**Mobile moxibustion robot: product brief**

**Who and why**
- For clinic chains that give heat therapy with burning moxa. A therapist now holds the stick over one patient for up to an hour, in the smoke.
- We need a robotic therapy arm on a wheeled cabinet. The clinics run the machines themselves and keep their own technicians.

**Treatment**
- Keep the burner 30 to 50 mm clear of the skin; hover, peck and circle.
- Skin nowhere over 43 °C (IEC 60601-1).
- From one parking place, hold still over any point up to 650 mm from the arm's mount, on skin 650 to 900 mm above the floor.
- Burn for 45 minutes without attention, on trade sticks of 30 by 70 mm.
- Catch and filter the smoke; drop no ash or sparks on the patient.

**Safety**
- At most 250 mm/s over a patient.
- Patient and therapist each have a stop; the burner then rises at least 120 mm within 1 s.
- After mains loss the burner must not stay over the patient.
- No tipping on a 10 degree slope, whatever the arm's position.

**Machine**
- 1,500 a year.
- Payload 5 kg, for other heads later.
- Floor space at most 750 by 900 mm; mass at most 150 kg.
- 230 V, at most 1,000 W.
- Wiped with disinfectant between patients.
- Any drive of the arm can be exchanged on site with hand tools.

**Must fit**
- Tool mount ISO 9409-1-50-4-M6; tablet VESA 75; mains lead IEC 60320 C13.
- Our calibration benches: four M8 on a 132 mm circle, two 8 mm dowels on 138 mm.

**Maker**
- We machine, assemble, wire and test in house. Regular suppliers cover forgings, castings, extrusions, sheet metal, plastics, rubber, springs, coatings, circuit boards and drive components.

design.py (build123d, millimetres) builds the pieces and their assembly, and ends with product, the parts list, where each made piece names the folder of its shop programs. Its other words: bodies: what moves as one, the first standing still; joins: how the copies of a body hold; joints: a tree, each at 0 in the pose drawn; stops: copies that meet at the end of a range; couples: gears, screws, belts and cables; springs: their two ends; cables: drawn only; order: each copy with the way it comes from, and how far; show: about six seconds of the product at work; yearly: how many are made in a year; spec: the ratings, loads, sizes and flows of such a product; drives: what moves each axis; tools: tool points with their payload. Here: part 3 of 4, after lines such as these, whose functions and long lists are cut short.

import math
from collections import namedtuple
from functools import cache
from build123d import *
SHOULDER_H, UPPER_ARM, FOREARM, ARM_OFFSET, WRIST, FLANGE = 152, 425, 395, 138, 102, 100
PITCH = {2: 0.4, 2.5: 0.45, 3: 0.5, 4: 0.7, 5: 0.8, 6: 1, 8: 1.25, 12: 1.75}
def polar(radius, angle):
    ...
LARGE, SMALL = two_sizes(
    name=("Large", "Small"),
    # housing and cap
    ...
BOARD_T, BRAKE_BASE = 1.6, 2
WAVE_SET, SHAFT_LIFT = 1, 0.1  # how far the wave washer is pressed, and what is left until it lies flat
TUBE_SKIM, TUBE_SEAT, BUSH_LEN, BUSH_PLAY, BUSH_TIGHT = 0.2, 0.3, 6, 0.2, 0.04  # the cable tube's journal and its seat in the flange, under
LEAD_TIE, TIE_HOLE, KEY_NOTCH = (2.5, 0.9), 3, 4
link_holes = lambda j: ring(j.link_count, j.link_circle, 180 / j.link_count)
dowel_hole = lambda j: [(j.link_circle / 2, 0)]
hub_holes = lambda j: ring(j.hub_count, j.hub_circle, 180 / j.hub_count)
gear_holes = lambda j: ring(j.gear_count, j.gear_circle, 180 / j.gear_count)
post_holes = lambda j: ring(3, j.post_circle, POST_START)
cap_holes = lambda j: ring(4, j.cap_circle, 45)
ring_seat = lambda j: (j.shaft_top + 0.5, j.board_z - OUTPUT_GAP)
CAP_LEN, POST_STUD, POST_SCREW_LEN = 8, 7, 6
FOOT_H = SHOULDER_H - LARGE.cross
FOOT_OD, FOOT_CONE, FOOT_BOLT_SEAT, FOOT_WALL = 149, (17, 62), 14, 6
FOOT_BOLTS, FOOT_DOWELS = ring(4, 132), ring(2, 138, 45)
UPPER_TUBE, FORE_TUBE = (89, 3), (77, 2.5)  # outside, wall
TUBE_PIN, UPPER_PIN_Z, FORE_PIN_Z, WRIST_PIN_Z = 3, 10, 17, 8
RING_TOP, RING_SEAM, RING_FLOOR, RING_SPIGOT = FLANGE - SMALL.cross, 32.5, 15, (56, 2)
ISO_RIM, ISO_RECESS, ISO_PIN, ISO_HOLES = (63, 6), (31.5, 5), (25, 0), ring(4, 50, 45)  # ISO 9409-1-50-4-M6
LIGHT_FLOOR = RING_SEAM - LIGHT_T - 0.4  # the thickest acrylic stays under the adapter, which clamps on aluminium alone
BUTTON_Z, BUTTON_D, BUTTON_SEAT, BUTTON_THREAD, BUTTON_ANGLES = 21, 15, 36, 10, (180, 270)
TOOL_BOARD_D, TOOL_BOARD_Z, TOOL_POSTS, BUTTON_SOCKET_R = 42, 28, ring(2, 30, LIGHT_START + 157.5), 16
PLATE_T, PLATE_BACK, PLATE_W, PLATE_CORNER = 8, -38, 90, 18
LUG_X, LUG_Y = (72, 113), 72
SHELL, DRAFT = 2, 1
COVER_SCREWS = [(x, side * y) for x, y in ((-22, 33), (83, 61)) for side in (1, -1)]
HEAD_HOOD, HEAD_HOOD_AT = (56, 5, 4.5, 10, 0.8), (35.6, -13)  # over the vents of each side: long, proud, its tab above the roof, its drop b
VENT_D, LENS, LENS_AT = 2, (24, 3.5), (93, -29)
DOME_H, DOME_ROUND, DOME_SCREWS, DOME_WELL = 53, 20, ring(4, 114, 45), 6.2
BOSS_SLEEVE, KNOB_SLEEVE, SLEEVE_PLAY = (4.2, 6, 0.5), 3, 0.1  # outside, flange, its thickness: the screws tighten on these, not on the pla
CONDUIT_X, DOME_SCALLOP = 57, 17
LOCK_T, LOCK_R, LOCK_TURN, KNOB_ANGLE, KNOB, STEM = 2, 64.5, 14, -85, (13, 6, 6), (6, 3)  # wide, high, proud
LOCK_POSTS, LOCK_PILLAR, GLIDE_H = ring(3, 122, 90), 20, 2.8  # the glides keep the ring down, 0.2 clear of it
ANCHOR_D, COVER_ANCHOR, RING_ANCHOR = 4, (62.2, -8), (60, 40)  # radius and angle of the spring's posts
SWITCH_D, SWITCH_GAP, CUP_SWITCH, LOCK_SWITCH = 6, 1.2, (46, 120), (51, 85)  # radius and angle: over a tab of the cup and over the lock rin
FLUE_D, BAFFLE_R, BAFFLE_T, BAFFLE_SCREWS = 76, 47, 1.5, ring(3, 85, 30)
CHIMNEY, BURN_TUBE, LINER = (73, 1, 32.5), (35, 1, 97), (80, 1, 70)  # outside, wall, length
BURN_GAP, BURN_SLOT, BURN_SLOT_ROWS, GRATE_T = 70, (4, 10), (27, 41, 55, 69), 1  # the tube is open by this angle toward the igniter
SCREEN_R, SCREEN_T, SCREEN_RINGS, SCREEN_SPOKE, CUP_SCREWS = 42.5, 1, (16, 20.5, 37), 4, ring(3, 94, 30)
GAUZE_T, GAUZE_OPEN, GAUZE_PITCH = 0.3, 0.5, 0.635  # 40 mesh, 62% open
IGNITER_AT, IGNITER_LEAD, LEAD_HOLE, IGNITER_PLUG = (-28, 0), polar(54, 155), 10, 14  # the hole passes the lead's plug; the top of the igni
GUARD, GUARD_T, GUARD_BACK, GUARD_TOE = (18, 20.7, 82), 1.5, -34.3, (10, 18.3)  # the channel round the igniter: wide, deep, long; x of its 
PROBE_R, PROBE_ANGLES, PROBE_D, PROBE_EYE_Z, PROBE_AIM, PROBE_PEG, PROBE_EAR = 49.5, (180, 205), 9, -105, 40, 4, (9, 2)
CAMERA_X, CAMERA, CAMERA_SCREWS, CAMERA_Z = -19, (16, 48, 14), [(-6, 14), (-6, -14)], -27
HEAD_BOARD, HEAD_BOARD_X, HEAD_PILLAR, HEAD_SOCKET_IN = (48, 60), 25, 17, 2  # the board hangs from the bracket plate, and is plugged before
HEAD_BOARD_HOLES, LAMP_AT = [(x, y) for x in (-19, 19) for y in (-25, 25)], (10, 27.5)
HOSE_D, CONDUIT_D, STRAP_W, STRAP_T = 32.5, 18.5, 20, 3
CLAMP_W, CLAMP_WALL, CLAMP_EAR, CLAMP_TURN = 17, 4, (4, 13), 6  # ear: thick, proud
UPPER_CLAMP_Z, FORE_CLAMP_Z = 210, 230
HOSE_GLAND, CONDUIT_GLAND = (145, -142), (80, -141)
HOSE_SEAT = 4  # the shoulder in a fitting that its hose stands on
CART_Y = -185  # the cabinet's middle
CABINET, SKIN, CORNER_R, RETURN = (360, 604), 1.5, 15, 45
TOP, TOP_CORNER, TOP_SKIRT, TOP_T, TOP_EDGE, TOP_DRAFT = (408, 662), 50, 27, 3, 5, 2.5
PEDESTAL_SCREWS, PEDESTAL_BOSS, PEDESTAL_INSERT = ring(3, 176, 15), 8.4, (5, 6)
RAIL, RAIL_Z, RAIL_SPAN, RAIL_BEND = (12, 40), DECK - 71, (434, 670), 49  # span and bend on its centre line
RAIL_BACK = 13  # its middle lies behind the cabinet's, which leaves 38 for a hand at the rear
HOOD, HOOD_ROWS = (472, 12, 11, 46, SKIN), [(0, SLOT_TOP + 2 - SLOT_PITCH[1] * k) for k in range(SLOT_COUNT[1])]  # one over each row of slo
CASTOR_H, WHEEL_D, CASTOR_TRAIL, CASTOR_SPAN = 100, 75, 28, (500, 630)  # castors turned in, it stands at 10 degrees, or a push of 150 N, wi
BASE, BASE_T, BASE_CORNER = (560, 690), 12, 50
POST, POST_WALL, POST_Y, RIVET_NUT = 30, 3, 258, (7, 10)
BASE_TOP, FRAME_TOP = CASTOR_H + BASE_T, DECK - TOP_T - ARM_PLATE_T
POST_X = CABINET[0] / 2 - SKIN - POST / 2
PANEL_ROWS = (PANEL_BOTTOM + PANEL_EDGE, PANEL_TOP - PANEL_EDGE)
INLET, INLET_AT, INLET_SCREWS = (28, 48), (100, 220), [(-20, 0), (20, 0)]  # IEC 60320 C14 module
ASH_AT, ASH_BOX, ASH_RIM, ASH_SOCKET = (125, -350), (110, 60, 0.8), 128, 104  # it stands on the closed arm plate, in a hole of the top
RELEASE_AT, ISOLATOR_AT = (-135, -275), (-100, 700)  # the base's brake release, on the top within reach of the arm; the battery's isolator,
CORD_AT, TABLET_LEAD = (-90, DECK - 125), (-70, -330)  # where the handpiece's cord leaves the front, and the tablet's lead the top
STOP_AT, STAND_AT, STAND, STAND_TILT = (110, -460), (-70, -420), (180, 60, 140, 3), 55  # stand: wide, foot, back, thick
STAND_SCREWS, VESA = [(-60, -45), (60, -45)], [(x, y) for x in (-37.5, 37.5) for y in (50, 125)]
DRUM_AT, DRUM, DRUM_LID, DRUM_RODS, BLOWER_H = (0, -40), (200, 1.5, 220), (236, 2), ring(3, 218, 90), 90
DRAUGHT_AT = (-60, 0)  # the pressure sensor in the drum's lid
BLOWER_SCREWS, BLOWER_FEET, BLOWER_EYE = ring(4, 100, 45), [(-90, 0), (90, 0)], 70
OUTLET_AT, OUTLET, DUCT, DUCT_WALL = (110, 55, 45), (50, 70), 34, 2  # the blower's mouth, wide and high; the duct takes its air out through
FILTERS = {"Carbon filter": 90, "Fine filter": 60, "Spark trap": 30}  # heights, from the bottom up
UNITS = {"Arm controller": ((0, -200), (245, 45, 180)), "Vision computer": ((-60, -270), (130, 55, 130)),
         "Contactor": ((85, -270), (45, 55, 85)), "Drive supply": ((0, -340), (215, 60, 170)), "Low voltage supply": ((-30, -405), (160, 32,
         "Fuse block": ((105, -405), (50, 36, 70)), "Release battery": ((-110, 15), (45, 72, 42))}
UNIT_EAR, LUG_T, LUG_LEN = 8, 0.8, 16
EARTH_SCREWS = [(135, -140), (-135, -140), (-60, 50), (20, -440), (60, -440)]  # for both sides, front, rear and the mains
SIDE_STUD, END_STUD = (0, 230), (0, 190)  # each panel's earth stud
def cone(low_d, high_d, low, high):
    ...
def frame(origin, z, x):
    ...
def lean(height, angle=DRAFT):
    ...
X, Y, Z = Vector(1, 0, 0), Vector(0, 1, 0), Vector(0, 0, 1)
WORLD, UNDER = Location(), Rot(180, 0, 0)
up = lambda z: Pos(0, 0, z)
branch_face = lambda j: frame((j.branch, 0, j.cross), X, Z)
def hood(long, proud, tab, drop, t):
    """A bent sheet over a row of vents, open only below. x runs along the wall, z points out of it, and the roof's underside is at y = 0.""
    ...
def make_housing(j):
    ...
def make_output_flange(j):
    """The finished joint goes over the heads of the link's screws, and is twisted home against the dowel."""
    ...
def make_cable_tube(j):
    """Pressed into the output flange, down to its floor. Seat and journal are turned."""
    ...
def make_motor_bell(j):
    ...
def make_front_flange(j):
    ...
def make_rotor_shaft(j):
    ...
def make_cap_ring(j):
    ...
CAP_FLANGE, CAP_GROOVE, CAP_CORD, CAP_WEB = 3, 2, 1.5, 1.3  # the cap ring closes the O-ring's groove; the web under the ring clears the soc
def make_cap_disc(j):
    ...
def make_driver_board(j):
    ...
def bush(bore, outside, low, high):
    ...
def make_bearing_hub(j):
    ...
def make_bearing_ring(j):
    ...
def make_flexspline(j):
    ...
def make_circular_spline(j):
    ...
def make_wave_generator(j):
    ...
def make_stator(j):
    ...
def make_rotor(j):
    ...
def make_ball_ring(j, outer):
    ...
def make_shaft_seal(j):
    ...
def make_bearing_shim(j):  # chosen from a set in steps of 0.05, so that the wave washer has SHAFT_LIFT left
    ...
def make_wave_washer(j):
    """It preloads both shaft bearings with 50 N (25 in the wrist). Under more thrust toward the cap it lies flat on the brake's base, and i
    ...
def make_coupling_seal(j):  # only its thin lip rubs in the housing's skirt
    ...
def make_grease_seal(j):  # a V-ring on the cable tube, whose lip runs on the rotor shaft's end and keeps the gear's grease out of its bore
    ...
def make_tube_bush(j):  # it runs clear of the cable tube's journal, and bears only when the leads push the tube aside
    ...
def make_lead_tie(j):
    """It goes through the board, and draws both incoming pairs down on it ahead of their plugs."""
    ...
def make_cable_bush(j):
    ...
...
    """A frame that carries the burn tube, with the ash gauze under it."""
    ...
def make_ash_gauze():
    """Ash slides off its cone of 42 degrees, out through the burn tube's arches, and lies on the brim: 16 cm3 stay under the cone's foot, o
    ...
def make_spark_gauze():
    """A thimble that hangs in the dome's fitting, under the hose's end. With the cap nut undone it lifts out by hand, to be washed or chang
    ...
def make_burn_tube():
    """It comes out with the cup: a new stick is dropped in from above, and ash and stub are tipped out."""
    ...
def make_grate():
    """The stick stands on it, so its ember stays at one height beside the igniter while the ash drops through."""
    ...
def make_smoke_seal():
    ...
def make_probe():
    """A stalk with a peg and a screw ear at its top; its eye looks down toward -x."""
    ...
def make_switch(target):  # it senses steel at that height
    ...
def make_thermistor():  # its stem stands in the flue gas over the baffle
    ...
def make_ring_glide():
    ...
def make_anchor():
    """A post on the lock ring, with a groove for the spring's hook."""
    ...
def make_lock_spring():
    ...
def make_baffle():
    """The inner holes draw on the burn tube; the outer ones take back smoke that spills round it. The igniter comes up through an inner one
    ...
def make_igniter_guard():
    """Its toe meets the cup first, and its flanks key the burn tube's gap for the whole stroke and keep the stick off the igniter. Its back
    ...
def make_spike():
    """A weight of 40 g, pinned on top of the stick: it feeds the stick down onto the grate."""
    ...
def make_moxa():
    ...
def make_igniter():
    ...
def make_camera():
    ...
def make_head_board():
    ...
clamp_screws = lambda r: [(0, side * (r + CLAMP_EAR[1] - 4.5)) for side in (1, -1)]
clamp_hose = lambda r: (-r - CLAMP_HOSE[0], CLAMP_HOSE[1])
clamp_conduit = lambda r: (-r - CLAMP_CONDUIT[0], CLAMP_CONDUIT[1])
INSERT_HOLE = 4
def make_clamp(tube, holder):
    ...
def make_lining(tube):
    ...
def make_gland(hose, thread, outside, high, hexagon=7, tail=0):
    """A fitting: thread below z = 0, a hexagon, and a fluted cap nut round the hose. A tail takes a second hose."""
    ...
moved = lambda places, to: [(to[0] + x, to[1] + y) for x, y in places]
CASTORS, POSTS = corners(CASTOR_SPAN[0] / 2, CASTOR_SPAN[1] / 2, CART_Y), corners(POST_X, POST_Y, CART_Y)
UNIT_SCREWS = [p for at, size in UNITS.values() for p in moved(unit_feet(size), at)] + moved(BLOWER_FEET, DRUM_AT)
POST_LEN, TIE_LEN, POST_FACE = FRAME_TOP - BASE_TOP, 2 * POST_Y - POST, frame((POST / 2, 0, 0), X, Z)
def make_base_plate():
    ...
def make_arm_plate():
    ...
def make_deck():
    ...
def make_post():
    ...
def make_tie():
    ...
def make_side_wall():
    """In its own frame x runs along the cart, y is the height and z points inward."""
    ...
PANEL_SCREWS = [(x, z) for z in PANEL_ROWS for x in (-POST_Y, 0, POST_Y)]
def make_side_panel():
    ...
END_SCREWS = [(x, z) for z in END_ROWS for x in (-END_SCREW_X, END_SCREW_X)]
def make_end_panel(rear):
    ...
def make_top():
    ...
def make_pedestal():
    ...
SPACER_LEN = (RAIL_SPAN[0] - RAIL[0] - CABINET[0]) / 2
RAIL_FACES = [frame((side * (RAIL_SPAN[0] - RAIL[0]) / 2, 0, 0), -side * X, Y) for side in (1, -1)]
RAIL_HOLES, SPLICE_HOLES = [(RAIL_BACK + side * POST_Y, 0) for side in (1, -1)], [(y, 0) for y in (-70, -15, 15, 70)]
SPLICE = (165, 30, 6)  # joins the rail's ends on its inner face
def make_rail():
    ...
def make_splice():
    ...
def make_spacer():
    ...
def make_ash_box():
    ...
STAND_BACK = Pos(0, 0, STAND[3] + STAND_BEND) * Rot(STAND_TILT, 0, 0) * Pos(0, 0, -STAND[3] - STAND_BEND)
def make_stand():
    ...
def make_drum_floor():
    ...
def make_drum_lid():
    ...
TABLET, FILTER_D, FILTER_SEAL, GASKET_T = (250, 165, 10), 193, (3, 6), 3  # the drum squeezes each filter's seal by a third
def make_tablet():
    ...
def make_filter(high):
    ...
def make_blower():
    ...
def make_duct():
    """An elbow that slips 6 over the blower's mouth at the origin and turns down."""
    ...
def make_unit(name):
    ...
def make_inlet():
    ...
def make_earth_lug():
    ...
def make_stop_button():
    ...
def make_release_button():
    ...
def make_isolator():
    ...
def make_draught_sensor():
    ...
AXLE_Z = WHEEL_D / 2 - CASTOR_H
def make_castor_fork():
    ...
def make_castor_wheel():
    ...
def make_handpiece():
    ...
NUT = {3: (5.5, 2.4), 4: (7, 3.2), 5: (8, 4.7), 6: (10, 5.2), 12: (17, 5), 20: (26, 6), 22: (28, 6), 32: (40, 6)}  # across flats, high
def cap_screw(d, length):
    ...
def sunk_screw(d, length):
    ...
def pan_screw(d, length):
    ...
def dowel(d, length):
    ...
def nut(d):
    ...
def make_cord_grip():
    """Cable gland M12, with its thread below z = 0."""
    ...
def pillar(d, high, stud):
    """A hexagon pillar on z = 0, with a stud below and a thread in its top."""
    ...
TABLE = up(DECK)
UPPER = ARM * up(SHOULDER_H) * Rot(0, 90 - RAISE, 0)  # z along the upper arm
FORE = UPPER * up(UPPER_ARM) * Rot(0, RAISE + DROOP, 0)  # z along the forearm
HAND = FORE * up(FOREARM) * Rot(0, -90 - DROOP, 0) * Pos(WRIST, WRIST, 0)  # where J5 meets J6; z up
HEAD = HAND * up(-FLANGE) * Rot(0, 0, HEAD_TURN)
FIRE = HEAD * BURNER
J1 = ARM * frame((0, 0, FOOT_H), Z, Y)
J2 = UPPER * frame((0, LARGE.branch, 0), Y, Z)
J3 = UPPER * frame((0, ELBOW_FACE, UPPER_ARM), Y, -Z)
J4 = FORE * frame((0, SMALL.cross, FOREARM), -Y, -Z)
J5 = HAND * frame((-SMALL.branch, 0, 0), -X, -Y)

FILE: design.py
J6 = HAND * frame((0, 0, -SMALL.cross), Z, -X)

# name, size, its number among that size, frames of housing and output, their bodies, and the link that the output is screwed to
Module = namedtuple("Module", "name j n housing output body driven link")
MODULES = [Module("base", LARGE, 0, J1, TABLE * up(FOOT_H), "shoulder", "cart", "Foot-1"),
           Module("shoulder", LARGE, 1, J2, J1 * branch_face(LARGE), "upper arm", "shoulder", "Large housing-1"),
           Module("elbow", LARGE, 2, J3, FORE * ELBOW_JOINT, "upper arm", "forearm", "Elbow-1"),
           Module("wrist 1", SMALL, 0, J4, J5 * branch_face(SMALL), "forearm", "inner wrist", "Small housing-2"),
           Module("wrist 2", SMALL, 1, J5, J6 * branch_face(SMALL), "inner wrist", "outer wrist", "Small housing-3"),
           Module("flange", SMALL, 2, J6, HEAD * RING_TURN * up(RING_TOP), "outer wrist", "head", "Tool adapter-1")]
UPPER_ENDS = [J2 * branch_face(LARGE), J3 * branch_face(LARGE)]
FORE_ENDS = [FORE * ELBOW_TUBE, J4 * branch_face(SMALL)]
CLAMPS = [(UPPER * Pos(0, ARM_OFFSET, UPPER_CLAMP_Z) * Rot(0, 0, CLAMP_TURN), UPPER_TUBE[0] / 2), (FORE * up(FORE_CLAMP_Z) * Rot(0, 0, CLAMP_TURN), FORE_TUBE[0] / 2)]
SIDES = [frame((side * CABINET[0] / 2, CART_Y, 0), -side * X, -side * Y) for side in (1, -1)]
ENDS = [frame((0, CART_Y + side * CABINET[1] / 2, 0), side * Y, -side * X) for side in (1, -1)]
PANELS = ["Side panel-1", "Side panel-2", "Front panel-1", "Rear panel-1"]
PANEL_EARTHS = [side * Pos(*SIDE_STUD, SKIN) for side in SIDES] + [end * Pos(*END_STUD) * Rot(0, 180, 0) for end in ENDS]
FRAME_EARTHS = [Pos(*p, BASE_TOP) for p in EARTH_SCREWS]
WHEELS = [Pos(x, y, CASTOR_H) * Rot(0, 0, 90 if y > CART_Y else -90) for x, y in CASTORS]
AXLE = Pos(CASTOR_TRAIL, 0, AXLE_Z) * Rot(90, 0, 0)
DRUM_BASE = Pos(*DRUM_AT, BASE_TOP + BLOWER_H)
FILTER_AT = {name: DRUM_BASE * up(DRUM_LID[1] + sum(list(FILTERS.values())[:k])) for k, name in enumerate(FILTERS)}
DRUM_TOP = DRUM_BASE * up(DRUM_LID[1] + DRUM[2] + GASKET_T + DRUM_LID[1])
DESK = TABLE * Pos(*STAND_AT)
RAIL_AT, RELEASE, ISOLATOR = Pos(0, CART_Y - RAIL_BACK, RAIL_Z), TABLE * Pos(*RELEASE_AT), ENDS[1] * Pos(*ISOLATOR_AT, SKIN)
THERMISTOR_AT = FIRE * Pos(*BAFFLE_SCREWS[1], BAFFLE_T) * Rot(0, 0, 150)
KNOB_AT = FIRE * up(LOCK_TOP) * Rot(0, 0, KNOB_ANGLE)
HANDPIECE_AT, HANDPIECE_EYE = TABLE * frame((208, 62, -175), (12, -68, 6), (68, 12, 0)), (0, 18, -26)
CORD_GRIPS = [ENDS[0] * Pos(*CORD_AT, SKIN), TABLE * Pos(*TABLET_LEAD)]

spot = lambda at, *p: (at * Pos(*p)).position
way = lambda at, v: spot(at, *v) - at.position

# The two outer lines, from the deck to the head: (x, y, height over the deck)
HOSE_WAY = ([(142, -143, 95), (139, -144, 149), (129, -144, 194), (104, -136, 223), (66, -110, 240), (4, -50, 254), (-53, 8, 282), (-83, 42, 322)],
            [(-70, 76, 423), (-52, 77, 494), (-34, 78, 546), (-6, 84, 587), (31, 98, 619), (84, 122, 629), (129, 150, 609), (157, 173, 569), (171, 195, 512), (171, 215, 452)],
            [(188, 281, 342), (200, 321, 328), (214, 379, 333), (226, 433, 343), (235, 485, 348), (232, 526, 329), (208, 547, 280), (178, 551, 228)])
CONDUIT_WAY = ([(83, -137, 64), (87, -126, 100), (85, -110, 145), (70, -96, 185), (40, -82, 216), (0, -52, 229), (-56, -4, 253), (-100, 56, 305)],
               [(-92, 98, 432), (-73, 96, 502), (-52, 97, 552), (-19, 106, 585), (20, 121, 605), (57, 141, 612), (90, 164, 594), (118, 191, 555), (133, 211, 505), (139, 231, 453)],
               [(164, 300, 347), (180, 340, 333), (193, 392, 334), (207, 445, 341), (215, 487, 328), (205, 501, 279), (181, 494, 220), (158, 482, 160)])
CORD_WAY = [(106, 158, -122), (135, 147, -111), (170, 136, -103), (199, 124, -101), (214, 129, -93), (217, 131, -68), (215, 128, -46), (203, 112, -39), (194, 98, -50), (192, 92, -70), (194, 90, -92)]
HOSE_BAND, CONDUIT_BAND = (HOSE_WAY[1][3], HOSE_WAY[2][2]), (CONDUIT_WAY[1][3], CONDUIT_WAY[2][2])


def line(gland, through_clamp, ways, end):
    """The curve of a hose from its fitting on the deck, through both clamps, to its fitting on the head."""
    held = [[spot(at, *through_clamp(r), z) for z in (-CLAMP_W / 2, CLAMP_W / 2)] for at, r in CLAMPS]
    free = [[spot(TABLE, *p) for p in part] for part in ways]
    return Edge.make_spline([*(spot(TABLE, *gland, z) for z in (5, 18, 32)), *free[0], *held[0], *free[1], *held[1], *free[2], *(spot(end, 0, 0, z) for z in (31, 18, 5))])


HOSE = line(HOSE_GLAND, clamp_hose, HOSE_WAY, FIRE * up(DOME_H))
CONDUIT = line(CONDUIT_GLAND, clamp_conduit, CONDUIT_WAY, HEAD * Pos(CONDUIT_X, 0))


def band(hose, conduit):
    here = spot(TABLE, *hose)
    along, beside_it = HOSE.tangent_at(here), spot(TABLE, *conduit) - here
    return frame(here, along, beside_it - along * beside_it.dot(along))


def each(frames, piece, places=((0, 0),), at=WORLD):
    """A copy of the piece at every place, in every frame."""
    return [f * at * Pos(*p) * piece for f in frames for p in places]


fixed = lambda j: [m.housing for m in MODULES if m.j is j]
output = lambda j: [m.output for m in MODULES if m.j is j]
couplings = lambda j: output(j) + (UPPER_ENDS if j is LARGE else FORE_ENDS)
bearing_places = lambda j: [(0, 0, j.front), (0, 0, j.rear[0])]
post_height = lambda j: j.board_z - j.rear[1] - BRAKE_BASE
DOWEL_LEN, TOOL_SCREW_LEN = {LARGE: 10, SMALL: 8}, 22
dowel_seat = lambda j: up(-j.rim + 0.5)
tube_end = lambda j: up(ring_seat(j)[1] - j.pilot_h) * UNDER
BOSSES = [HEAD * Pos(*p, -PLATE_T) * UNDER for p in COVER_SCREWS] + [FIRE * Pos(*p) for p in DOME_SCREWS]

if __name__ == "__main__":
    L, S = LARGE, SMALL
    assembly = Compound(children=[
        *each(fixed(L), make_housing(L)),  # Large housing
        *each(output(L), make_output_flange(L)),  # Large output flange
        *each(output(L), make_coupling_seal(L)),  # Large coupling seal
        *each(output(L), make_cable_tube(L)),  # Large cable tube
        *each(output(L), make_cable_bush(L)),  # Large cable bush
        *each(output(L), make_cable_bush(L), at=tube_end(L)),  # Large cable bush
        *each(output(L), make_grease_seal(L)),  # Large grease seal
        *each(output(L), make_bearing_hub(L)),  # Large bearing hub
        *each(output(L), make_flexspline(L)),  # Large flexspline
        *each(output(L), cap_screw(L.hub_screw, L.hub_len), hub_holes(L), up(L.boss_top)),  # Large hub screw
        *each(output(L), make_output_encoder(L)),  # Large output encoder
        *each(fixed(L), make_bearing_ring(L)),  # Large bearing ring
        *each(fixed(L), make_circular_spline(L)),  # Large circular spline
        *each(fixed(L), make_wave_generator(L)),  # Large wave generator
        *each(fixed(L), make_motor_bell(L)),  # Large motor bell
        *each(fixed(L), cap_screw(L.gear_screw, L.gear_len), gear_holes(L), up(L.shoulder[1] + L.bell_foot[1])),  # Large gear screw
        *each(fixed(L), make_front_flange(L)),  # Large front flange
        *each(fixed(L), make_shaft_seal(L)),  # Large shaft seal
        *each(fixed(L), make_ball_ring(L, False), bearing_places(L)),  # Large inner ring
        *each(fixed(L), make_ball_ring(L, True), bearing_places(L)),  # Large outer ring
        *each(fixed(L), make_bearing_shim(L)),  # Large bearing shim
        *each(fixed(L), make_wave_washer(L)),  # Large wave washer
        *each(fixed(L), make_rotor_shaft(L)),  # Large rotor shaft
        *each(fixed(L), make_tube_bush(L)),  # Large tube bush
        *each(fixed(L), make_rotor(L)),  # Large rotor
        *each(fixed(L), make_stator(L)),  # Large stator
        *each(fixed(L), make_brake(L)),  # Large brake
        *each(fixed(L), make_brake_disc(L)),  # Large brake disc
        *each(fixed(L), make_motor_encoder(L)),  # Large motor encoder
        *each(fixed(L), pillar(L.post, post_height(L), POST_STUD), post_holes(L), up(L.rear[1] + BRAKE_BASE)),  # Large board pillar
        *each(fixed(L), make_driver_board(L), at=up(L.board_z)),  # Large driver board
        *each(fixed(L), cap_screw(L.post, POST_SCREW_LEN), post_holes(L), up(L.board_z + BOARD_T)),  # Large board screw
        *each(fixed(L), make_lead_tie(L)),  # Large lead tie
        *each(fixed(L), make_cap_ring(L), at=up(L.length)),  # Large cap ring
        *each(fixed(L), make_cap_disc(L), at=up(L.length)),  # Large cap disc
        *each(fixed(L), o_ring(L.bore, CAP_CORD), at=up(L.length - CAP_GROOVE / 2)),  # Large cap seal
        *each(fixed(L), sunk_screw(L.cap_screw, CAP_LEN), cap_holes(L), up(L.length + L.cap_h)),  # Large cap screw
        *each(couplings(L), dowel(L.dowel, DOWEL_LEN[L]), dowel_hole(L), dowel_seat(L)),  # Large dowel
        *each(fixed(S), make_housing(S)),  # Small housing
        *each(output(S), make_output_flange(S)),  # Small output flange
        *each(output(S), make_coupling_seal(S)),  # Small coupling seal
        *each(output(S), make_cable_tube(S)),  # Small cable tube
        *each(output(S), make_cable_bush(S)),  # Small cable bush
        *each(output(S), make_cable_bush(S), at=tube_end(S)),  # Small cable bush
        *each(output(S), make_grease_seal(S)),  # Small grease seal
        *each(output(S), make_bearing_hub(S)),  # Small bearing hub
        *each(output(S), make_flexspline(S)),  # Small flexspline
        *each(output(S), cap_screw(S.hub_screw, S.hub_len), hub_holes(S), up(S.boss_top)),  # Small hub screw
        *each(output(S), make_output_encoder(S)),  # Small output encoder
        *each(fixed(S), make_bearing_ring(S)),  # Small bearing ring
        *each(fixed(S), make_circular_spline(S)),  # Small circular spline
        *each(fixed(S), make_wave_generator(S)),  # Small wave generator
        *each(fixed(S), make_motor_bell(S)),  # Small motor bell
        *each(fixed(S), cap_screw(S.gear_screw, S.gear_len), gear_holes(S), up(S.shoulder[1] + S.bell_foot[1])),  # Small gear screw
        *each(fixed(S), make_front_flange(S)),  # Small front flange
        *each(fixed(S), make_shaft_seal(S)),  # Small shaft seal
        *each(fixed(S), make_ball_ring(S, False), bearing_places(S)),  # Small inner ring
        *each(fixed(S), make_ball_ring(S, True), bearing_places(S)),  # Small outer ring
        *each(fixed(S), make_bearing_shim(S)),  # Small bearing shim
        *each(fixed(S), make_wave_washer(S)),  # Small wave washer
        *each(fixed(S), make_rotor_shaft(S)),  # Small rotor shaft
        *each(fixed(S), make_tube_bush(S)),  # Small tube bush
        *each(fixed(S), make_rotor(S)),  # Small rotor
        *each(fixed(S), make_stator(S)),  # Small stator
        *each(fixed(S), make_brake(S)),  # Small brake
        *each(fixed(S), make_brake_disc(S)),  # Small brake disc
        *each(fixed(S), make_motor_encoder(S)),  # Small motor encoder
        *each(fixed(S), pillar(S.post, post_height(S), POST_STUD), post_holes(S), up(S.rear[1] + BRAKE_BASE)),  # Small board pillar
        *each(fixed(S), make_driver_board(S), at=up(S.board_z)),  # Small driver board
        *each(fixed(S), cap_screw(S.post, POST_SCREW_LEN), post_holes(S), up(S.board_z + BOARD_T)),  # Small board screw
        *each(fixed(S), make_lead_tie(S)),  # Small lead tie
        *each(fixed(S), make_cap_ring(S), at=up(S.length)),  # Small cap ring
        *each(fixed(S), make_cap_disc(S), at=up(S.length)),  # Small cap disc
        *each(fixed(S), o_ring(S.bore, CAP_CORD), at=up(S.length - CAP_GROOVE / 2)),  # Small cap seal
        *each(fixed(S), sunk_screw(S.cap_screw, CAP_LEN), cap_holes(S), up(S.length + S.cap_h)),  # Small cap screw
        *each(couplings(S), dowel(S.dowel, DOWEL_LEN[S]), dowel_hole(S), dowel_seat(S)),  # Small dowel
        *each(couplings(L), cap_screw(L.link_screw, L.link_len), link_holes(L), up(L.rim)),  # Large coupling screw
        *each(output(S)[:2] + FORE_ENDS, cap_screw(S.link_screw, S.link_len), link_holes(S), up(S.rim)),  # Small coupling screw
        *each(output(S)[2:], cap_screw(S.link_screw, TOOL_SCREW_LEN), link_holes(S), up(S.rim)),  # Tool ring screw
        TABLE * make_foot(),  # Foot-1
        *each([TABLE], cap_screw(8, 30), FOOT_BOLTS, up(FOOT_BOLT_SEAT)),  # Foot bolt
        *each([TABLE], dowel(8, 20), FOOT_DOWELS, up(-13)),  # Foot dowel
        *each(UPPER_ENDS, make_upper_flange()),  # Upper arm flange
        UPPER_ENDS[0] * make_upper_tube(),  # Upper arm tube-1
        *each(UPPER_ENDS, make_collar()),  # Collar
        FORE * make_elbow(),  # Elbow-1
        FORE_ENDS[0] * make_fore_flange(),  # Forearm flange-1
        FORE_ENDS[1] * make_wrist_flange(),  # Wrist flange-1
        *[FORE_ENDS[1] * at * sunk_screw(3, 8) for at in WRIST_SCREWS],  # Wrist screw
        FORE_ENDS[0] * make_fore_tube(),  # Forearm tube-1
        *each(UPPER_ENDS, dowel(TUBE_PIN, 8), at=UPPER_PIN * up(-8.3)),  # Tube pin
        *each([FORE_ENDS[0] * FORE_PIN, FORE_ENDS[1] * WRIST_PIN], dowel(TUBE_PIN, 8), at=up(-8.1)),  # Tube pin
        HEAD * RING_TURN * make_tool_adapter(),  # Tool adapter-1
        HEAD * make_tool_flange(),  # Tool flange-1
        HEAD * RING_TURN * up(LIGHT_FLOOR) * make_light_ring(),  # Light ring-1
        HEAD * up(TOOL_BOARD_Z) * make_tool_board(),  # Tool board-1
        *each([HEAD], pillar(S.post, TOOL_BOARD_Z - RING_FLOOR, 5), TOOL_POSTS, up(RING_FLOOR)),  # Tool board pillar
        *each([HEAD], cap_screw(S.post, POST_SCREW_LEN), TOOL_POSTS, up(TOOL_BOARD_Z + BOARD_T)),  # Tool board screw
        *[HEAD * button_face(angle) * make_ring_button() for angle in BUTTON_ANGLES],  # Ring button
        HEAD * make_bracket_plate(),  # Bracket plate-1
        HEAD * make_centring_ring(),  # Centring ring-1
        HEAD * Pos(*ISO_PIN, -PLATE_T + 2) * dowel(6, 12),  # Flange dowel-1
        *each([HEAD], sunk_screw(6, 16), ISO_HOLES, up(-PLATE_T) * UNDER),  # Flange screw
        HEAD * make_head_cover(),  # Head cover-1
        *each(BOSSES, make_boss_sleeve()),  # Boss sleeve
        *each(BOSSES, cap_screw(3, 8), at=up(SHELL + BOSS_SLEEVE[2])),  # Head screw
        *each([FIRE], cap_screw(3, 8), BAFFLE_SCREWS[::2], up(BAFFLE_T)),  # Head screw
        *each([THERMISTOR_AT], cap_screw(3, 8), at=up(LUG_T)),  # Head screw
        *each([FIRE], cap_screw(3, 8), [(x, -y) for x, y in PROBE_SCREWS], up(-PLATE_T - PROBE_EAR[1]) * UNDER),  # Head screw
        *[HEAD * frame((LENS_AT[0], side * (LUG_Y - 2.7), LENS_AT[1]), side * Y, X) * make_lens() for side in (1, -1)],  # Lens
        *[HEAD * frame((HEAD_HOOD_AT[0], side * (PLATE_W / 2 - 0.3 - lean(-PLATE_T - HEAD_HOOD_AT[1])), HEAD_HOOD_AT[1]), (0, side, -lean(1)), -side * X) * hood(*HEAD_HOOD) for side in (1, -1)],  # Head hood
        FIRE * make_dome(),  # Dome-1
        FIRE * make_baffle(),  # Baffle-1
        FIRE * up(-CHIMNEY[2]) * make_pipe(CHIMNEY),  # Chimney-1
        FIRE * up(-CHIMNEY[2]) * make_smoke_seal(),  # Smoke seal-1
        FIRE * up(DOME_H + HOSE_SEAT) * make_spark_gauze(),  # Spark gauze-1
        THERMISTOR_AT * make_thermistor(),  # Flue thermistor-1
        FIRE * up(SCREEN_TOP) * make_burn_tube(),  # Burn tube-1
        FIRE * up(EMBER_Z - GRATE_T) * make_grate(),  # Grate-1
        FIRE * make_spike(),  # Spike-1
        FIRE * make_moxa(),  # Moxa stick-1
        FIRE * Pos(*IGNITER_AT) * make_igniter(),  # Igniter-1
        FIRE * frame((GUARD_BACK, 0, 0), X, -Y) * make_igniter_guard(),  # Igniter guard-1
        FIRE * Pos(*IGNITER_AT, BAFFLE_T) * nut(6),  # Igniter nut-1
        FIRE * Pos(*IGNITER_LEAD) * bush(3.6, LEAD_HOLE + 0.4, -PLATE_T, 0),  # Lead bush-1
        FIRE * up(-PLATE_T) * PROBES[0] * make_probe(),  # Thermometer-1
        FIRE * up(-PLATE_T) * PROBES[1] * make_probe(),  # Range probe-1
        FIRE * Pos(*polar(*CUP_SWITCH), -PLATE_T) * make_switch(LOCK_TOP + LOCK_T),  # Cup switch-1
        FIRE * Pos(*polar(*LOCK_SWITCH), -PLATE_T) * make_switch(LOCK_TOP),  # Lock switch-1
        FIRE * make_cup(),  # Cup-1
        FIRE * up(LOCK_TOP) * make_basket_flange(),  # Basket flange-1
        FIRE * up(SCREEN_TOP) * make_pipe(LINER),  # Liner-1
        FIRE * up(SCREEN_TOP - SCREEN_T) * make_ash_screen(),  # Ash screen-1
        FIRE * up(SCREEN_TOP - SCREEN_T) * make_ash_gauze(),  # Ash gauze-1
        *each([FIRE], pan_screw(2.2, 6.5), CUP_SCREWS, up(SCREEN_TOP)),  # Small tapping screw
        *each([HEAD], pan_screw(2.2, 6.5), CAMERA_SCREWS, up(CAMERA_Z + 1.5)),  # Small tapping screw
        *each([HEAD], pillar(2.5, HEAD_PILLAR, 6), beside(HEAD_BOARD_HOLES, HEAD_BOARD_X), up(-PLATE_T) * UNDER),  # Head board pillar
        *each([HEAD], cap_screw(2.5, POST_SCREW_LEN), beside(HEAD_BOARD_HOLES, HEAD_BOARD_X), up(HEAD_BOARD_Z) * UNDER),  # Head board screw
        FIRE * up(FLOOR_TOP) * make_lock_ring(),  # Lock ring-1
        KNOB_AT * make_knob(),  # Knob-1
        *each([KNOB_AT], bush(2.1, KNOB_SLEEVE, 0, STEM[1]), KNOB_SCREWS),  # Knob sleeve
        *each([KNOB_AT], pan_screw(2, 5), KNOB_SCREWS, up(STEM[1])),  # Knob screw
        *each([FIRE], pillar(3, LOCK_PILLAR, 6), [(x, -y) for x, y in LOCK_POSTS], up(-PLATE_T) * UNDER),  # Lock pillar
        *each([FIRE], make_ring_glide(), LOCK_POSTS, up(-PLATE_T - LOCK_PILLAR)),  # Ring glide
        FIRE * Pos(*polar(*RING_ANCHOR), LOCK_TOP) * make_anchor(),  # Spring anchor-1
        FIRE * SPRING_AT * make_lock_spring(),  # Lock spring-1
        HEAD * make_camera(),  # Camera-1
        HEAD * Pos(HEAD_BOARD_X, 0, HEAD_BOARD_Z) * make_head_board(),  # Head board-1
        FIRE * up(DOME_H) * make_gland(HOSE_D, 32, 46, 20, 2),  # Dome fitting-1
        TABLE * Pos(*HOSE_GLAND) * make_gland(HOSE_D, 32, 46, 32, tail=25),  # Deck fitting-1
        DRUM_TOP * make_gland(HOSE_D, 32, 46, 32),  # Drum fitting-1
        TABLE * up(-TOP_T) * make_gland(10.5, 20, 27, 24),  # Arm gland-1
        *each([TABLE * Pos(*HOSE_GLAND, -TOP_T), DRUM_TOP * up(-DRUM_LID[1]), FIRE * up(DOME_H - SHELL)], nut(32), at=UNDER),  # Hose fitting nut
        *each([TABLE * Pos(*CONDUIT_GLAND), HEAD * Pos(CONDUIT_X, 0)], make_gland(CONDUIT_D, 20, 27, 31)),  # Conduit fitting
        TABLE * Pos(*CONDUIT_GLAND, -TOP_T) * UNDER * nut(20),  # Conduit fitting nut-1
        CLAMPS[0][0] * make_lining(UPPER_TUBE),  # Upper clamp lining-1
        CLAMPS[1][0] * make_lining(FORE_TUBE),  # Fore clamp lining-1
        CLAMPS[0][0] * make_clamp(UPPER_TUBE, True),  # Upper hose holder-1
        CLAMPS[0][0] * Rot(0, 0, 180) * make_clamp(UPPER_TUBE, False),  # Upper clamp half-1
        CLAMPS[1][0] * make_clamp(FORE_TUBE, True),  # Fore hose holder-1
        CLAMPS[1][0] * Rot(0, 0, 180) * make_clamp(FORE_TUBE, False),  # Fore clamp half-1
        *[at * frame((-CLAMP_EAR[0], y, 0), -X, Z) * cap_screw(3, 20) for at, r in CLAMPS for _, y in clamp_screws(r)],  # Clamp screw
        *[at * frame((CLAMP_EAR[0], y, 0), X, Z) * bush(3, INSERT_HOLE, -4, 0) for at, r in CLAMPS for _, y in clamp_screws(r)],  # Clamp insert
        up(CASTOR_H) * make_base_plate(),  # Base plate-1
        up(FRAME_TOP) * make_arm_plate(),  # Arm plate-1
        *[Pos(x, y, BASE_TOP) * Rot(0, 0, 0 if x > 0 else 180) * post for post in [make_post()] for x, y in POSTS],  # Post
        *[frame((side * POST_X, CART_Y - TIE_LEN / 2, z), Y, side * X) * tie for tie in [make_tie()] for side in (1, -1) for z in PANEL_ROWS],  # Tie
        *each(SIDES, make_side_wall()),  # Side wall
        *each(SIDES, make_side_panel()),  # Side panel
        *each(SIDES, hood(*HOOD), HOOD_ROWS, Rot(0, 180, 0)),  # Vent hood
        *each(SIDES, bush(5, RIVET_NUT[0], 0, RIVET_NUT[1]), PANEL_SCREWS, up(SKIN)),  # Rivet nut
        *each(SIDES, pan_screw(5, 12), [(x, -z) for x, z in PANEL_SCREWS], UNDER),  # Panel screw
        ENDS[0] * make_end_panel(False),  # Front panel-1
        ENDS[1] * make_end_panel(True),  # Rear panel-1
        *each(ENDS, pan_screw(3.9, 9.5), END_SCREWS, up(SKIN)),  # End panel screw
        ENDS[1] * Pos(*INLET_AT, SKIN) * make_inlet(),  # Mains inlet-1
        *each(ENDS[1:], pan_screw(2.9, 9.5), moved(INLET_SCREWS, INLET_AT), up(SKIN + 3)),  # Inlet screw
        TABLE * up(-TOP_T) * make_deck(),  # Deck-1
        TABLE * make_top(),  # Top-1
        TABLE * make_pedestal(),  # Pedestal cover-1
        *each([TABLE], bush(4, PEDESTAL_INSERT[0], -PEDESTAL_INSERT[1], 0), PEDESTAL_SCREWS, up(PEDESTAL_INSERT[1])),  # Pedestal insert
        *each([TABLE], cap_screw(4, 8), [(x, -y) for x, y in PEDESTAL_SCREWS], up(-TOP_T) * UNDER),  # Pedestal screw
        RAIL_AT * make_rail(),  # Rail-1
        RAIL_AT * RAIL_FACES[1] * make_splice(),  # Rail splice-1
        *each([RAIL_AT * RAIL_FACES[1]], pan_screw(5, 12), SPLICE_HOLES, up(SPLICE[2])),  # Splice screw
        *each(SIDES, make_spacer(), [(-POST_Y, RAIL_Z), (POST_Y, RAIL_Z)], up(-SPACER_LEN)),  # Rail spacer
        *each(SIDES, bush(5.3, 10, 0, 1), [(-POST_Y, RAIL_Z), (POST_Y, RAIL_Z)], up(SKIN + POST)),  # Rail washer
        *each(SIDES, cap_screw(5, 70), [(-POST_Y, RAIL_Z), (POST_Y, RAIL_Z)], up(SKIN + POST + 1)),  # Rail screw
        *each(WHEELS, make_castor_fork()),  # Castor fork
        *each(WHEELS, make_castor_wheel(), at=AXLE),  # Castor wheel
        TABLE * Pos(*ASH_AT, -TOP_T) * make_ash_box(),  # Ash box-1
        TABLE * Pos(*STOP_AT) * make_stop_button(),  # Stop button-1
        RELEASE * make_release_button(),  # Release button-1
        ISOLATOR * make_isolator(),  # Battery isolator-1
        *each([TABLE * Pos(*STOP_AT, -TOP_T), RELEASE * up(-TOP_T), ISOLATOR * up(-SKIN)], nut(22), at=UNDER),  # Stop button nut
        DESK * make_stand(),  # Tablet stand-1
        *each([DESK], cap_screw(5, 16), STAND_SCREWS, up(STAND[3])),  # Stand screw
        DESK * STAND_BACK * up(STAND[3]) * make_tablet(),  # Tablet-1
        *each([DESK * STAND_BACK * UNDER], cap_screw(4, 8), [(x, -y) for x, y in VESA]),  # Short screw
        *each([DRUM_BASE], cap_screw(4, 8), BLOWER_SCREWS, up(DRUM_LID[1])),  # Short screw
        *each([WORLD], cap_screw(4, LARGE.link_len), UNIT_SCREWS, up(BASE_TOP + 3)),  # Unit screw
        *each(PANEL_EARTHS, cone(4, 4, 0, 10), at=up(-SKIN)),  # Earth stud
        *each(PANEL_EARTHS + FRAME_EARTHS, bush(4.3, 8, 0, LUG_T)),  # Earth lock washer
        *each(PANEL_EARTHS + FRAME_EARTHS, make_earth_lug(), at=up(LUG_T)),  # Earth lug
        *each(PANEL_EARTHS, nut(4), at=up(2 * LUG_T)),  # Earth nut
        *each(FRAME_EARTHS, cap_screw(4, 8), at=up(2 * LUG_T)),  # Earth screw
        Pos(*DRUM_AT, BASE_TOP) * make_blower(),  # Blower-1
        Pos(*DRUM_AT, BASE_TOP) * Pos(*OUTLET_AT) * make_duct(),  # Exhaust duct-1
        DRUM_BASE * make_drum_floor(),  # Drum floor-1
        DRUM_BASE * up(DRUM_LID[1]) * make_pipe(DRUM),  # Drum shell-1
        FILTER_AT["Carbon filter"] * make_filter(FILTERS["Carbon filter"]),  # Carbon filter-1
        FILTER_AT["Fine filter"] * make_filter(FILTERS["Fine filter"]),  # Fine filter-1
        FILTER_AT["Spark trap"] * make_filter(FILTERS["Spark trap"]),  # Spark trap-1

        *each(FILTER_AT.values(), bush(FILTER_D, FILTER_D + 2 * FILTER_SEAL[0], 0, FILTER_SEAL[1]), at=up(8)),  # Filter seal
        DRUM_TOP * bush(DRUM[0] - 12, DRUM[0] + 8, -DRUM_LID[1] - GASKET_T - 1, -DRUM_LID[1]),  # Drum gasket-1
        DRUM_TOP * up(-DRUM_LID[1]) * make_drum_lid(),  # Drum lid-1
        DRUM_TOP * Pos(*DRAUGHT_AT) * make_draught_sensor(),  # Draught sensor-1
        DRUM_TOP * Pos(*DRAUGHT_AT, -DRUM_LID[1]) * UNDER * nut(12),  # Draught sensor nut-1
        *each([DRUM_TOP], cone(5, 5, -240, 0), DRUM_RODS, up(6.5)),  # Drum rod
        *each([DRUM_BASE * up(-NUT[5][1]), DRUM_BASE * up(DRUM_LID[1]), DRUM_TOP], nut(5), DRUM_RODS),  # Drum nut
        *each(CORD_GRIPS, make_cord_grip()),  # Cord grip
        *each([CORD_GRIPS[0] * up(-SKIN), CORD_GRIPS[1] * up(-TOP_T)], nut(12), at=UNDER),  # Cord grip nut
        Pos(*UNITS["Arm controller"][0], BASE_TOP) * make_unit("Arm controller"),  # Arm controller-1
        Pos(*UNITS["Vision computer"][0], BASE_TOP) * make_unit("Vision computer"),  # Vision computer-1
        Pos(*UNITS["Contactor"][0], BASE_TOP) * make_unit("Contactor"),  # Contactor-1
        Pos(*UNITS["Drive supply"][0], BASE_TOP) * make_unit("Drive supply"),  # Drive supply-1
        Pos(*UNITS["Low voltage supply"][0], BASE_TOP) * make_unit("Low voltage supply"),  # Low voltage supply-1
        Pos(*UNITS["Fuse block"][0], BASE_TOP) * make_unit("Fuse block"),  # Fuse block-1
        Pos(*UNITS["Release battery"][0], BASE_TOP) * make_unit("Release battery"),  # Release battery-1
        HANDPIECE_AT * make_handpiece(),  # Handpiece-1
    ])


# ================================================================ product
ARM_PAINT, CART_PAINT, SILVER, HEAD_PLASTIC = "#c9ccc6 paint", "#d2d2d0 paint", "#a9aaae paint", "#d3d3c9 plastic"
ALUMINIUM, CASTING, STAINLESS, STEEL, SHEET = "aluminium 6061-T6", "aluminium A356", "stainless steel 304", "mild steel S235", "steel DC01"
pieces, joins, order = {}, [], []
bodies = {name: [] for name in ("cart", "shoulder", "upper arm", "forearm", "inner wrist", "outer wrist", "head", "lock ring", "cup")}

xyz = lambda v, digits=3: [round(c, digits) for c in v]
copies = lambda name, first, last=None: [f"{name}-{k}" for k in range(first, (last or first) + 1)]
thread = lambda male, d, start, end, pitch=None: {"male": male, "d": d, "pitch": pitch or PITCH[d], "from": list(start), "to": list(end)}
axial = lambda male, d, start, end, pitch=None, places=((0, 0),): [thread(male, d, (*p, start), (*p, end), pitch) for p in places]


def made(name, material, finish, **more):
    pieces[name] = {"folder": name.lower().replace(" ", "_"), "material": material, "finish": finish, **more}


def bought(name, what, finish=None, grams=None, **more):
    pieces[name] = {"bought": what, **({"finish": finish} if finish else {}), **({"grams": grams} if grams else {}), **more}


def put(names, at=WORLD, side=Z, travel=0, **more):
    """A step of assembly: the copies come in from that side of the frame."""
    step = {"put": [names] if isinstance(names, str) else names, **more}
    return {**step, "from": xyz(way(at, side), 5), "travel": travel} if travel else step


def aside(name, steps, *way_in, **more):
    """A group that is built aside and then put in."""
    return [{"group": name, "steps": steps}, put("@" + name, *way_in, **more)]


# ---------------------------------------------------------------- pieces of the joints
for j, gear, motor, brake, grams in (
        (LARGE, "size 25", "80 mm, 48 V 1.2 N m 3000 rpm", "24 V 1.2 N m", dict(hub=290, ring=330, cup=80, spline=320, cam=120, stator=520, rotor=125, brake=210, disc=25, ball=13, motor=18, out=8)),
        (SMALL, "size 14", "50 mm, 48 V 0.15 N m 3000 rpm", "24 V 0.3 N m", dict(hub=70, ring=125, cup=20, spline=90, cam=32, stator=135, rotor=33, brake=55, disc=7, ball=4, motor=7, out=4))):
    size, reducer = j.name, f"strain wave reducer {gear}, 100:1, with crossed roller output bearing"
    made(f"{size} housing", CASTING, ARM_PAINT)
    made(f"{size} output flange", "steel C45", "blackened steel")
    made(f"{size} cable tube", STAINLESS, "stainless steel")
    made(f"{size} motor bell", ALUMINIUM, "aluminium")
    made(f"{size} front flange", ALUMINIUM, "aluminium")
    made(f"{size} rotor shaft", "steel C45", "blackened steel")
    made(f"{size} cap ring", ALUMINIUM, "#c8501e paint")
    made(f"{size} cap disc", "ABS", "#c9ccc6 plastic")
    made(f"{size} driver board", "FR4", "green")
    bought(f"{size} bearing hub", reducer, "steel", grams["hub"])
    bought(f"{size} bearing ring", reducer, "steel", grams["ring"], threads=axial(False, j.gear_screw, j.shoulder[0], j.shoulder[0] - 2.25 * j.gear_screw, places=gear_holes(j)))
    bought(f"{size} flexspline", reducer, "steel", grams["cup"])
    bought(f"{size} circular spline", reducer, "blackened steel", grams["spline"])
    bought(f"{size} wave generator", reducer, "steel", grams["cam"])
    bought(f"{size} stator", f"frameless brushless motor {motor}", "copper", grams["stator"])
    bought(f"{size} rotor", f"frameless brushless motor {motor}", "steel", grams["rotor"])
    for name in ("inner ring", "outer ring"):
        bought(f"{size} {name}", "ball bearing 6806-2RZ, 30 x 42 x 7" if j is LARGE else "BEARING 6803", "steel", grams["ball"])
    bought(f"{size} shaft seal", f"rotary shaft seal {j.bearing[0]} x {j.seal[0]} x {j.seal[1]}", "black rubber", material="rubber NBR")
    bought(f"{size} coupling seal", f"low-friction rotary lip seal, PTFE-coated, for a {j.skirt} mm bore", "black rubber", material="rubber NBR")
    bought(f"{size} grease seal", f"V-ring seal for a {j.tube} mm shaft", "black rubber", material="rubber NBR")
    bought(f"{size} tube bush", f"dry plain bearing {j.tube} x {j.bush_seat} x {BUSH_LEN}", "dark grey plastic", material="acetal (POM)")
    bought(f"{size} cap seal", f"ORING {j.bore - 2 * CAP_CORD:g}x{CAP_CORD:g}", "black rubber", material="rubber NBR")
    bought(f"{size} cable bush", f"rubber cable bush for a {j.tube - 2} mm hole", "black rubber", material="rubber NBR")
    bought(f"{size} wave washer", f"bearing preload wave washer for a {j.bearing[1]} mm bore, free height {j.wave[1] + SHAFT_LIFT + WAVE_SET:g}", "blackened steel", material="spring steel", flexible=True)
    bought(f"{size} bearing shim", f"ground shim ring {j.bearing[1] - 5} x {j.bearing[1]}, selected from 1.2 to 1.9 thick", "steel", material="spring steel")
    bought(f"{size} lead tie", f"nylon cable tie {LEAD_TIE[0]} x 100", "white plastic", material="PA6", flexible=True)
    bought(f"{size} brake", f"spring-applied disc brake {brake}", "blackened steel", grams["brake"])
    bought(f"{size} brake disc", f"spring-applied disc brake {brake}", "steel", grams["disc"])
    bought(f"{size} motor encoder", f"multipole encoder ring {j.motor_ring[1]} mm, bonded NdFeB, {j.poles} poles, on its hub", "dark grey plastic", grams["motor"])
    bought(f"{size} output encoder", f"two-pole absolute encoder ring {j.output_ring} mm, sintered NdFeB N42SH, on an aluminium hub", "dark grey plastic", grams["out"])
    bought(f"{size} board pillar", f"hexagon pillar M{j.post} x {post_height(j)}", "brass", material="brass C360",
           threads=axial(True, j.post, 0, -POST_STUD) + axial(False, j.post, post_height(j), post_height(j) - POST_SCREW_LEN))
    bought(f"{size} board screw", f"ISO4762 M{j.post}x{POST_SCREW_LEN}")
    bought(f"{size} hub screw", f"ISO4762 M{j.hub_screw}x{j.hub_len}")
    bought(f"{size} gear screw", f"ISO4762 M{j.gear_screw}x{j.gear_len}")
    bought(f"{size} cap screw", f"ISO10642 M{j.cap_screw}x{CAP_LEN}", "blackened steel")
    bought(f"{size} coupling screw", f"ISO4762 M{j.link_screw}x{j.link_len}")
    bought(f"{size} dowel", f"ISO2338 {j.dowel}x{DOWEL_LEN[j]}")

# ---------------------------------------------------------------- pieces of links, head and cart
for name in ("Foot", "Elbow"):
    made(name, CASTING, ARM_PAINT)
for name in ("Upper arm tube", "Forearm tube"):
    made(name, ALUMINIUM, ARM_PAINT)
for name in ("Upper arm flange", "Forearm flange", "Wrist flange", "Tool adapter", "Tool flange", "Bracket plate", "Centring ring", "Rail spacer"):
    made(name, ALUMINIUM, "aluminium")
for name in ("Head hood", "Baffle", "Chimney", "Igniter guard", "Burn tube", "Grate", "Basket flange", "Liner", "Ash screen", "Lock ring", "Ash box", "Drum floor", "Drum shell", "Drum lid"):
    made(name, STAINLESS, "stainless steel")
made("Spike", "stainless steel 303", "stainless steel")
made("Lock spring", "spring steel", "zinc steel")
made("Rail splice", STEEL, SILVER)
for name in ("Head cover", "Dome", "Cup"):
    made(name, "PC V0", HEAD_PLASTIC)
for name in ("Knob", "Lens"):
    made(name, "PC V0", "#8e1c1c plastic")
for name in ("Upper hose holder", "Upper clamp half", "Fore hose holder", "Fore clamp half"):
    made(name, "ABS", "#e2e1da plastic")
for name in ("Base plate", "Arm plate", "Post", "Tie"):
    made(name, STEEL, CART_PAINT)
for name in ("Side wall", "Side panel", "Vent hood", "Front panel", "Rear panel", "Tablet stand"):
    made(name, SHEET, CART_PAINT)
for name in ("Tool board", "Head board"):
    made(name, "FR4", "green")
made("Collar", "rubber EPDM", "#45464c rubber")
made("Light ring", "acrylic", "#3cf070 plastic")
made("Deck", "aluminium 5052-H32", SILVER)
made("Top", "ABS", SILVER)
made("Rail", "aluminium 6061-T4", SILVER)
made("Pedestal cover", "ABS", "#eeeeec plastic")

for name, standard in {"Tool ring screw": f"ISO4762 M3x{TOOL_SCREW_LEN}", "Foot bolt": "ISO4762 M8x30", "Foot dowel": "ISO2338 8x20", "Tube pin": "ISO2338 3x8", "Tool board screw": "ISO4762 M2.5x6",
                       "Flange dowel": "ISO2338 6x12", "Flange screw": "ISO10642 M6x16", "Head screw": "ISO4762 M3x8", "Wrist screw": "ISO10642 M3x8", "Head board screw": "ISO4762 M2.5x6", "Splice screw": "ISO7380 M5x12", "Igniter nut": "ISO4032 M6",
                       "Small tapping screw": "TAPPING 2.2x6.5", "Knob screw": "ISO7045 M2x5", "Clamp screw": "ISO4762 M3x20", "Clamp insert": "INSERT M3x4",
                       "Panel screw": "ISO7380 M5x12", "End panel screw": "TAPPING 3.9x9.5", "Inlet screw": "TAPPING 2.9x9.5", "Rail washer": "ISO7089 M5", "Rail screw": "ISO4762 M5x70",
                       "Stand screw": "ISO4762 M5x16", "Short screw": "ISO4762 M4x8", "Unit screw": f"ISO4762 M4x{LARGE.link_len}", "Earth screw": "ISO4762 M4x8",
                       "Earth stud": "STUD M4x10", "Earth nut": "ISO4032 M4", "Pedestal screw": "ISO4762 M4x8", "Pedestal insert": "INSERT M4x6",
                       "Cord grip": "GLAND M12", "Drum rod": "ROD M5x240", "Drum nut": "ISO4032 M5"}.items():
    bought(name, standard)
bought("Tool board pillar", "hexagon pillar M2.5 x 13", "brass", material="brass C360", threads=axial(True, 2.5, 0, -5) + axial(False, 2.5, 13, 13 - POST_SCREW_LEN))
bought("Lock pillar", f"hexagon pillar M3 x {LOCK_PILLAR}", "brass", material="brass C360", threads=axial(True, 3, 0, -6))
bought("Ring button", "flush push button 10 mm, 24 V", "stainless steel", 6, threads=axial(True, BUTTON_THREAD, -2.5, -15, 0.75))
bought("Smoke seal", "silicone foam sleeve 73 x 3, 10 long", "red rubber", material="foam")
bought("Head board pillar", f"hexagon pillar M2.5 x {HEAD_PILLAR}", "brass", material="brass C360", threads=axial(True, 2.5, 0, -6) + axial(False, 2.5, HEAD_PILLAR, HEAD_PILLAR - POST_SCREW_LEN))
bought("Ring glide", "acetal push-in glide 5 x 2.8", "white plastic", material="acetal (POM)")
bought("Spring anchor", "grooved spring anchor M3, 4 x 10", "stainless steel", material=STAINLESS, threads=axial(True, 3, 0, 0.1 - LOCK_T))
bought("Lead bush", f"slit silicone bush for a {LEAD_HOLE} mm hole", "red rubber", material="silicone")
bought("Thermometer", "infrared thermopile array probe with angled eye, 8 x 8 pixels, 60 degree field, I2C, 3.3 V", "stainless steel", 18)
bought("Range probe", "time-of-flight range probe with angled eye, 8 x 8 zones, 60 degree field, I2C, 3.3 V", "stainless steel", 18)
bought("Flue thermistor", "NTC thermistor probe 10k with ring lug, to 300 C", "stainless steel", 2)
for name, long in (("Cup switch", 20), ("Lock switch", 22)):
    bought(name, f"inductive proximity sensor {SWITCH_D} x {long}, factor 1 (all metals), range 2 mm, PNP, 24 V", "stainless steel", 4, threads=axial(True, 3, 0, 6))
for name, form in (("Ash gauze", "cone 30 mm with a brim of 83"), ("Spark gauze", "thimble 25 x 47 with a rim")):
    bought(name, f"woven stainless gauze {form}, 40 mesh, openings {GAUZE_OPEN} mm", "stainless steel", material=STAINLESS)
bought("Boss sleeve", "flanged compression limiter for M3, 4.2 x 2", "stainless steel", material=STAINLESS)
bought("Knob sleeve", "compression limiter for M2, 3 x 3", "stainless steel", material=STAINLESS)
for name in ("Upper", "Fore"):
    bought(f"{name} clamp lining", "self-adhesive EPDM foam tape 15 x 2", "#e2e1da rubber", material="foam")
bought("Moxa stick", "moxa stick 30 x 70", "#a08a5a card", 22, material="card")
bought("Igniter", "steel-sheathed ceramic glow igniter 24 V 40 W with thermal fuse and two-pole push-on terminal", "white ceramic", 12, threads=axial(True, 6, 9, 0))
bought("Camera", "stereo depth camera module, USB, 5 V 2 W", "black plastic", 22)
bought("Dome fitting", "low hose fitting M32 for 32.5 corrugated hose", "#a3a5a0 plastic", 22, material="PA6", threads=axial(True, 32, 0, -10, 1.5))
bought("Deck fitting", "hose fitting M32 for 32.5 corrugated hose, with hose tail", "black plastic", 35, material="PA6", threads=axial(True, 32, 0, -10, 1.5))
bought("Drum fitting", "hose fitting M32 for 32.5 corrugated hose", "black plastic", 30, material="PA6", threads=axial(True, 32, 0, -10, 1.5))
bought("Arm gland", "cable gland M20 with a three-hole insert", "black plastic", 12, material="PA6", threads=axial(True, 20, 0, -10, 1.5))
bought("Rivet nut", "flush steel rivet nut M5", "zinc steel", material="mild steel S235", threads=axial(False, 5, 4, RIVET_NUT[1]))
bought("Filter seal", "self-adhesive EPDM foam tape 6 x 3", "black rubber", material="foam")
bought("Conduit fitting", "conduit fitting M20 for 18.5 corrugated conduit", "#b4b6ac plastic", 12, material="PA6", threads=axial(True, 20, 0, -10, 1.5))
for name, d in (("Hose fitting nut", 32), ("Conduit fitting nut", 20), ("Cord grip nut", 12), ("Draught sensor nut", 12), ("Stop button nut", 22)):
    bought(name, f"plastic lock nut M{d} x 1.5", "grey plastic", material="PA6", threads=axial(False, d, 0, NUT[d][1], 1.5))
bought("Earth lock washer", "toothed lock washer DIN 6798 A M4", "zinc steel", material="spring steel")
bought("Earth lug", "crimp ring terminal M4, 1.5 mm2", "tin", material="copper")
bought("Castor fork", "braked castor 75 mm, stem M12, 80 kg", "zinc steel", 380, threads=axial(True, 12, BASE_T, 0))
bought("Castor wheel", "braked castor 75 mm, stem M12, 80 kg", "grey rubber", 140)
bought("Mains inlet", "IEC C14 inlet 230 V 6 A with switch, fuses and filter", "black plastic", 110)
bought("Stop button", "emergency stop button 22 mm, four break contacts (two channels twice), 48 V", "red plastic", 55, threads=axial(True, 22, 0, -14, 1.5))
bought("Release button", "guarded hold-to-run push button 22 mm, 24 V 3 A", "yellow plastic", 30, threads=axial(True, 22, 0, -14, 1.5))
bought("Battery isolator", "lockable rotary switch-disconnector 22 mm, two poles, 60 V DC 32 A", "black plastic", 70, threads=axial(True, 22, 0, -14, 1.5))
bought("Draught sensor", "vacuum pressure transmitter 0 to 2.5 kPa, M12, 24 V, 4 to 20 mA", "black plastic", 35, threads=axial(True, 12, 0, -8, 1.5))
bought("Exhaust duct", "flat duct elbow 50 x 70", "white plastic", material="PVC")
bought("Tablet", "panel tablet 10 inch, 24 V 12 W, VESA 75", "black plastic", 620, threads=axial(False, 4, 0, 7, places=VESA))
bought("Blower", "centrifugal blower 24 V 60 W", "black plastic", 1100, threads=axial(False, 4, BLOWER_H, BLOWER_H - 10, places=BLOWER_SCREWS))
bought("Carbon filter", "activated carbon filter cartridge 193 x 90 with sunk handle", "dark grey plastic", 1200)
bought("Fine filter", "HEPA H13 filter cartridge 193 x 60 with sunk handle", "white plastic", 250)
bought("Spark trap", "stainless mesh tar and spark filter 193 x 30 with sunk handle", "stainless steel", 300)
bought("Drum gasket", "silicone foam gasket 208 x 188 x 4", "red rubber", 12, material="foam")
bought("Arm controller", "robot controller 48 V 20 A with fuse and braking resistor, separate 48 V logic input, CAN, two safety channels, 24 V blower output", "dark grey paint", 2100)
bought("Vision computer", "fanless computer 24 V 40 W", "black paint", 900)
bought("Contactor", "two-channel safety contactor 48 V 32 A with a 24 V pole and mirror contacts, off-delay 1 s, coil 48 V", "grey plastic", 350)
bought("Drive supply", "uninterruptible power supply 230 V to 48 V 750 W, 1500 W peak, with 100 Wh LiFePO4 battery, its protection and thermistor, isolator loop, mains-fail and battery-low outputs, shutdown input", "aluminium", 3200)
bought("Low voltage supply", "enclosed converter 48 V to 24 V 200 W", "aluminium", 550)
bought("Fuse block", "fuse block: fuses 48 V 2 A and 1 A, electronic breakers 24 V 3 A, 6 A, 2.5 A and 1 A", "grey plastic", 160)
bought("Release battery", "primary lithium battery pack 24 V 1.4 Ah, fused, in a screwed case", "grey plastic", 220)
bought("Handpiece", "patient's stop switch handpiece 24 V", "black plastic", 45)


# ---------------------------------------------------------------- the joints: bodies, joins, drives and steps
def of(m, name, count=1):
    """A module's copies of a piece."""
    return copies(f"{m.j.name} {name}", m.n * count + 1, (m.n + 1) * count)


def coupling_screws(j, k):
    return copies(f"{j.name} coupling screw", k * j.link_count + 1, (k + 1) * j.link_count)


def output_screws(m):
    return copies("Tool ring screw", 1, SMALL.link_count) if m is MODULES[-1] else coupling_screws(m.j, m.n)


def cable_bushes(m):
    """At the tube's output end, and at the board's end."""
    return [f"{m.j.name} cable bush-{m.n + k}" for k in (1, 4)]


def joint_steps(m):
    """A joint is built on the bench, from its output flange to its board, and is run in and calibrated there."""
    at, out, clear = m.housing, m.output, m.j.length
    front, rear = zip(of(m, "inner ring", 2), of(m, "outer ring", 2))
    gear = of(m, "bearing hub") + of(m, "bearing ring") + of(m, "flexspline") + of(m, "circular spline")
    rotor = [put(of(m, "rotor shaft")), put(of(m, "tube bush"), at, Z, 10), put(of(m, "rotor"), at, Z, 55), put(list(front), at, -Z, 30), put(list(rear), at, Z, 30)]
    flange = [put(of(m, "front flange")), put(of(m, "shaft seal"), at, -Z, 8)]
    cartridge = [put(of(m, "motor bell")), put(of(m, "stator"), at, -Z, 65), *aside(f"{m.name} rotor", rotor, at, -Z, 90), *aside(f"{m.name} front", flange, at, -Z, 40),
                 put(of(m, "wave generator"), at, -Z, 25), put(of(m, "bearing shim"), at, Z, 25), put(of(m, "wave washer"), at, Z, 25), put(of(m, "brake") + of(m, "brake disc"), at, Z, 25),
                 put(of(m, "board pillar", 3), at, Z, 25), put(of(m, "motor encoder"), at, Z, 10)]
    return [put(of(m, "output flange")), put(of(m, "cable tube"), out, Z, 20), put(cable_bushes(m)[0], out, -Z, 8), put(of(m, "coupling seal"), out, Z, clear),
            put(gear, out, Z, clear), put(of(m, "hub screw", m.j.hub_count), out, Z, 60), put(of(m, "grease seal"), out, Z, clear), put(of(m, "housing"), at, Z, clear),
            *aside(f"{m.name} motor", cartridge, at, Z, clear), put(of(m, "gear screw", m.j.gear_count), at, Z, clear), put(of(m, "output encoder"), at, Z, 25),
            put(cable_bushes(m)[1], at, Z, 25), put(of(m, "driver board"), at, Z, 25), put(of(m, "board screw", 3), at, Z, 25)]


def link_steps(m):
    """The link gets its dowel, and its screws to within half a turn."""
    return [put(of(m, "dowel"), m.output, Z, 12), put(output_screws(m), m.output, Z, 25)]


def couple_steps(m, name, steps, side):
    """Joint (side 1) or link (-1) is set on and twisted home. A long key goes down through the board's notch, and tightens each screw as the joint is jogged round;
    a joint comes off the same way, whole. Then the leads are threaded, plugged and tied, and the cap goes on."""
    at, twist = m.housing, {"at": xyz(m.output.position), "axis": xyz(way(m.output, Z), 6), "angle": side * m.j.twist}
    cap = [put(of(m, "cap disc")), put(of(m, "cap seal"), at, Z, 8), put(of(m, "cap ring"), at, Z, 6)]
    return [*aside(name, steps, m.output, side * Z, 20, turn=twist), put(of(m, "lead tie"), in_place="tied"), *aside(f"{m.name} cap", cap, at, Z, 10), put(of(m, "cap screw", 4), at, Z, 12)]
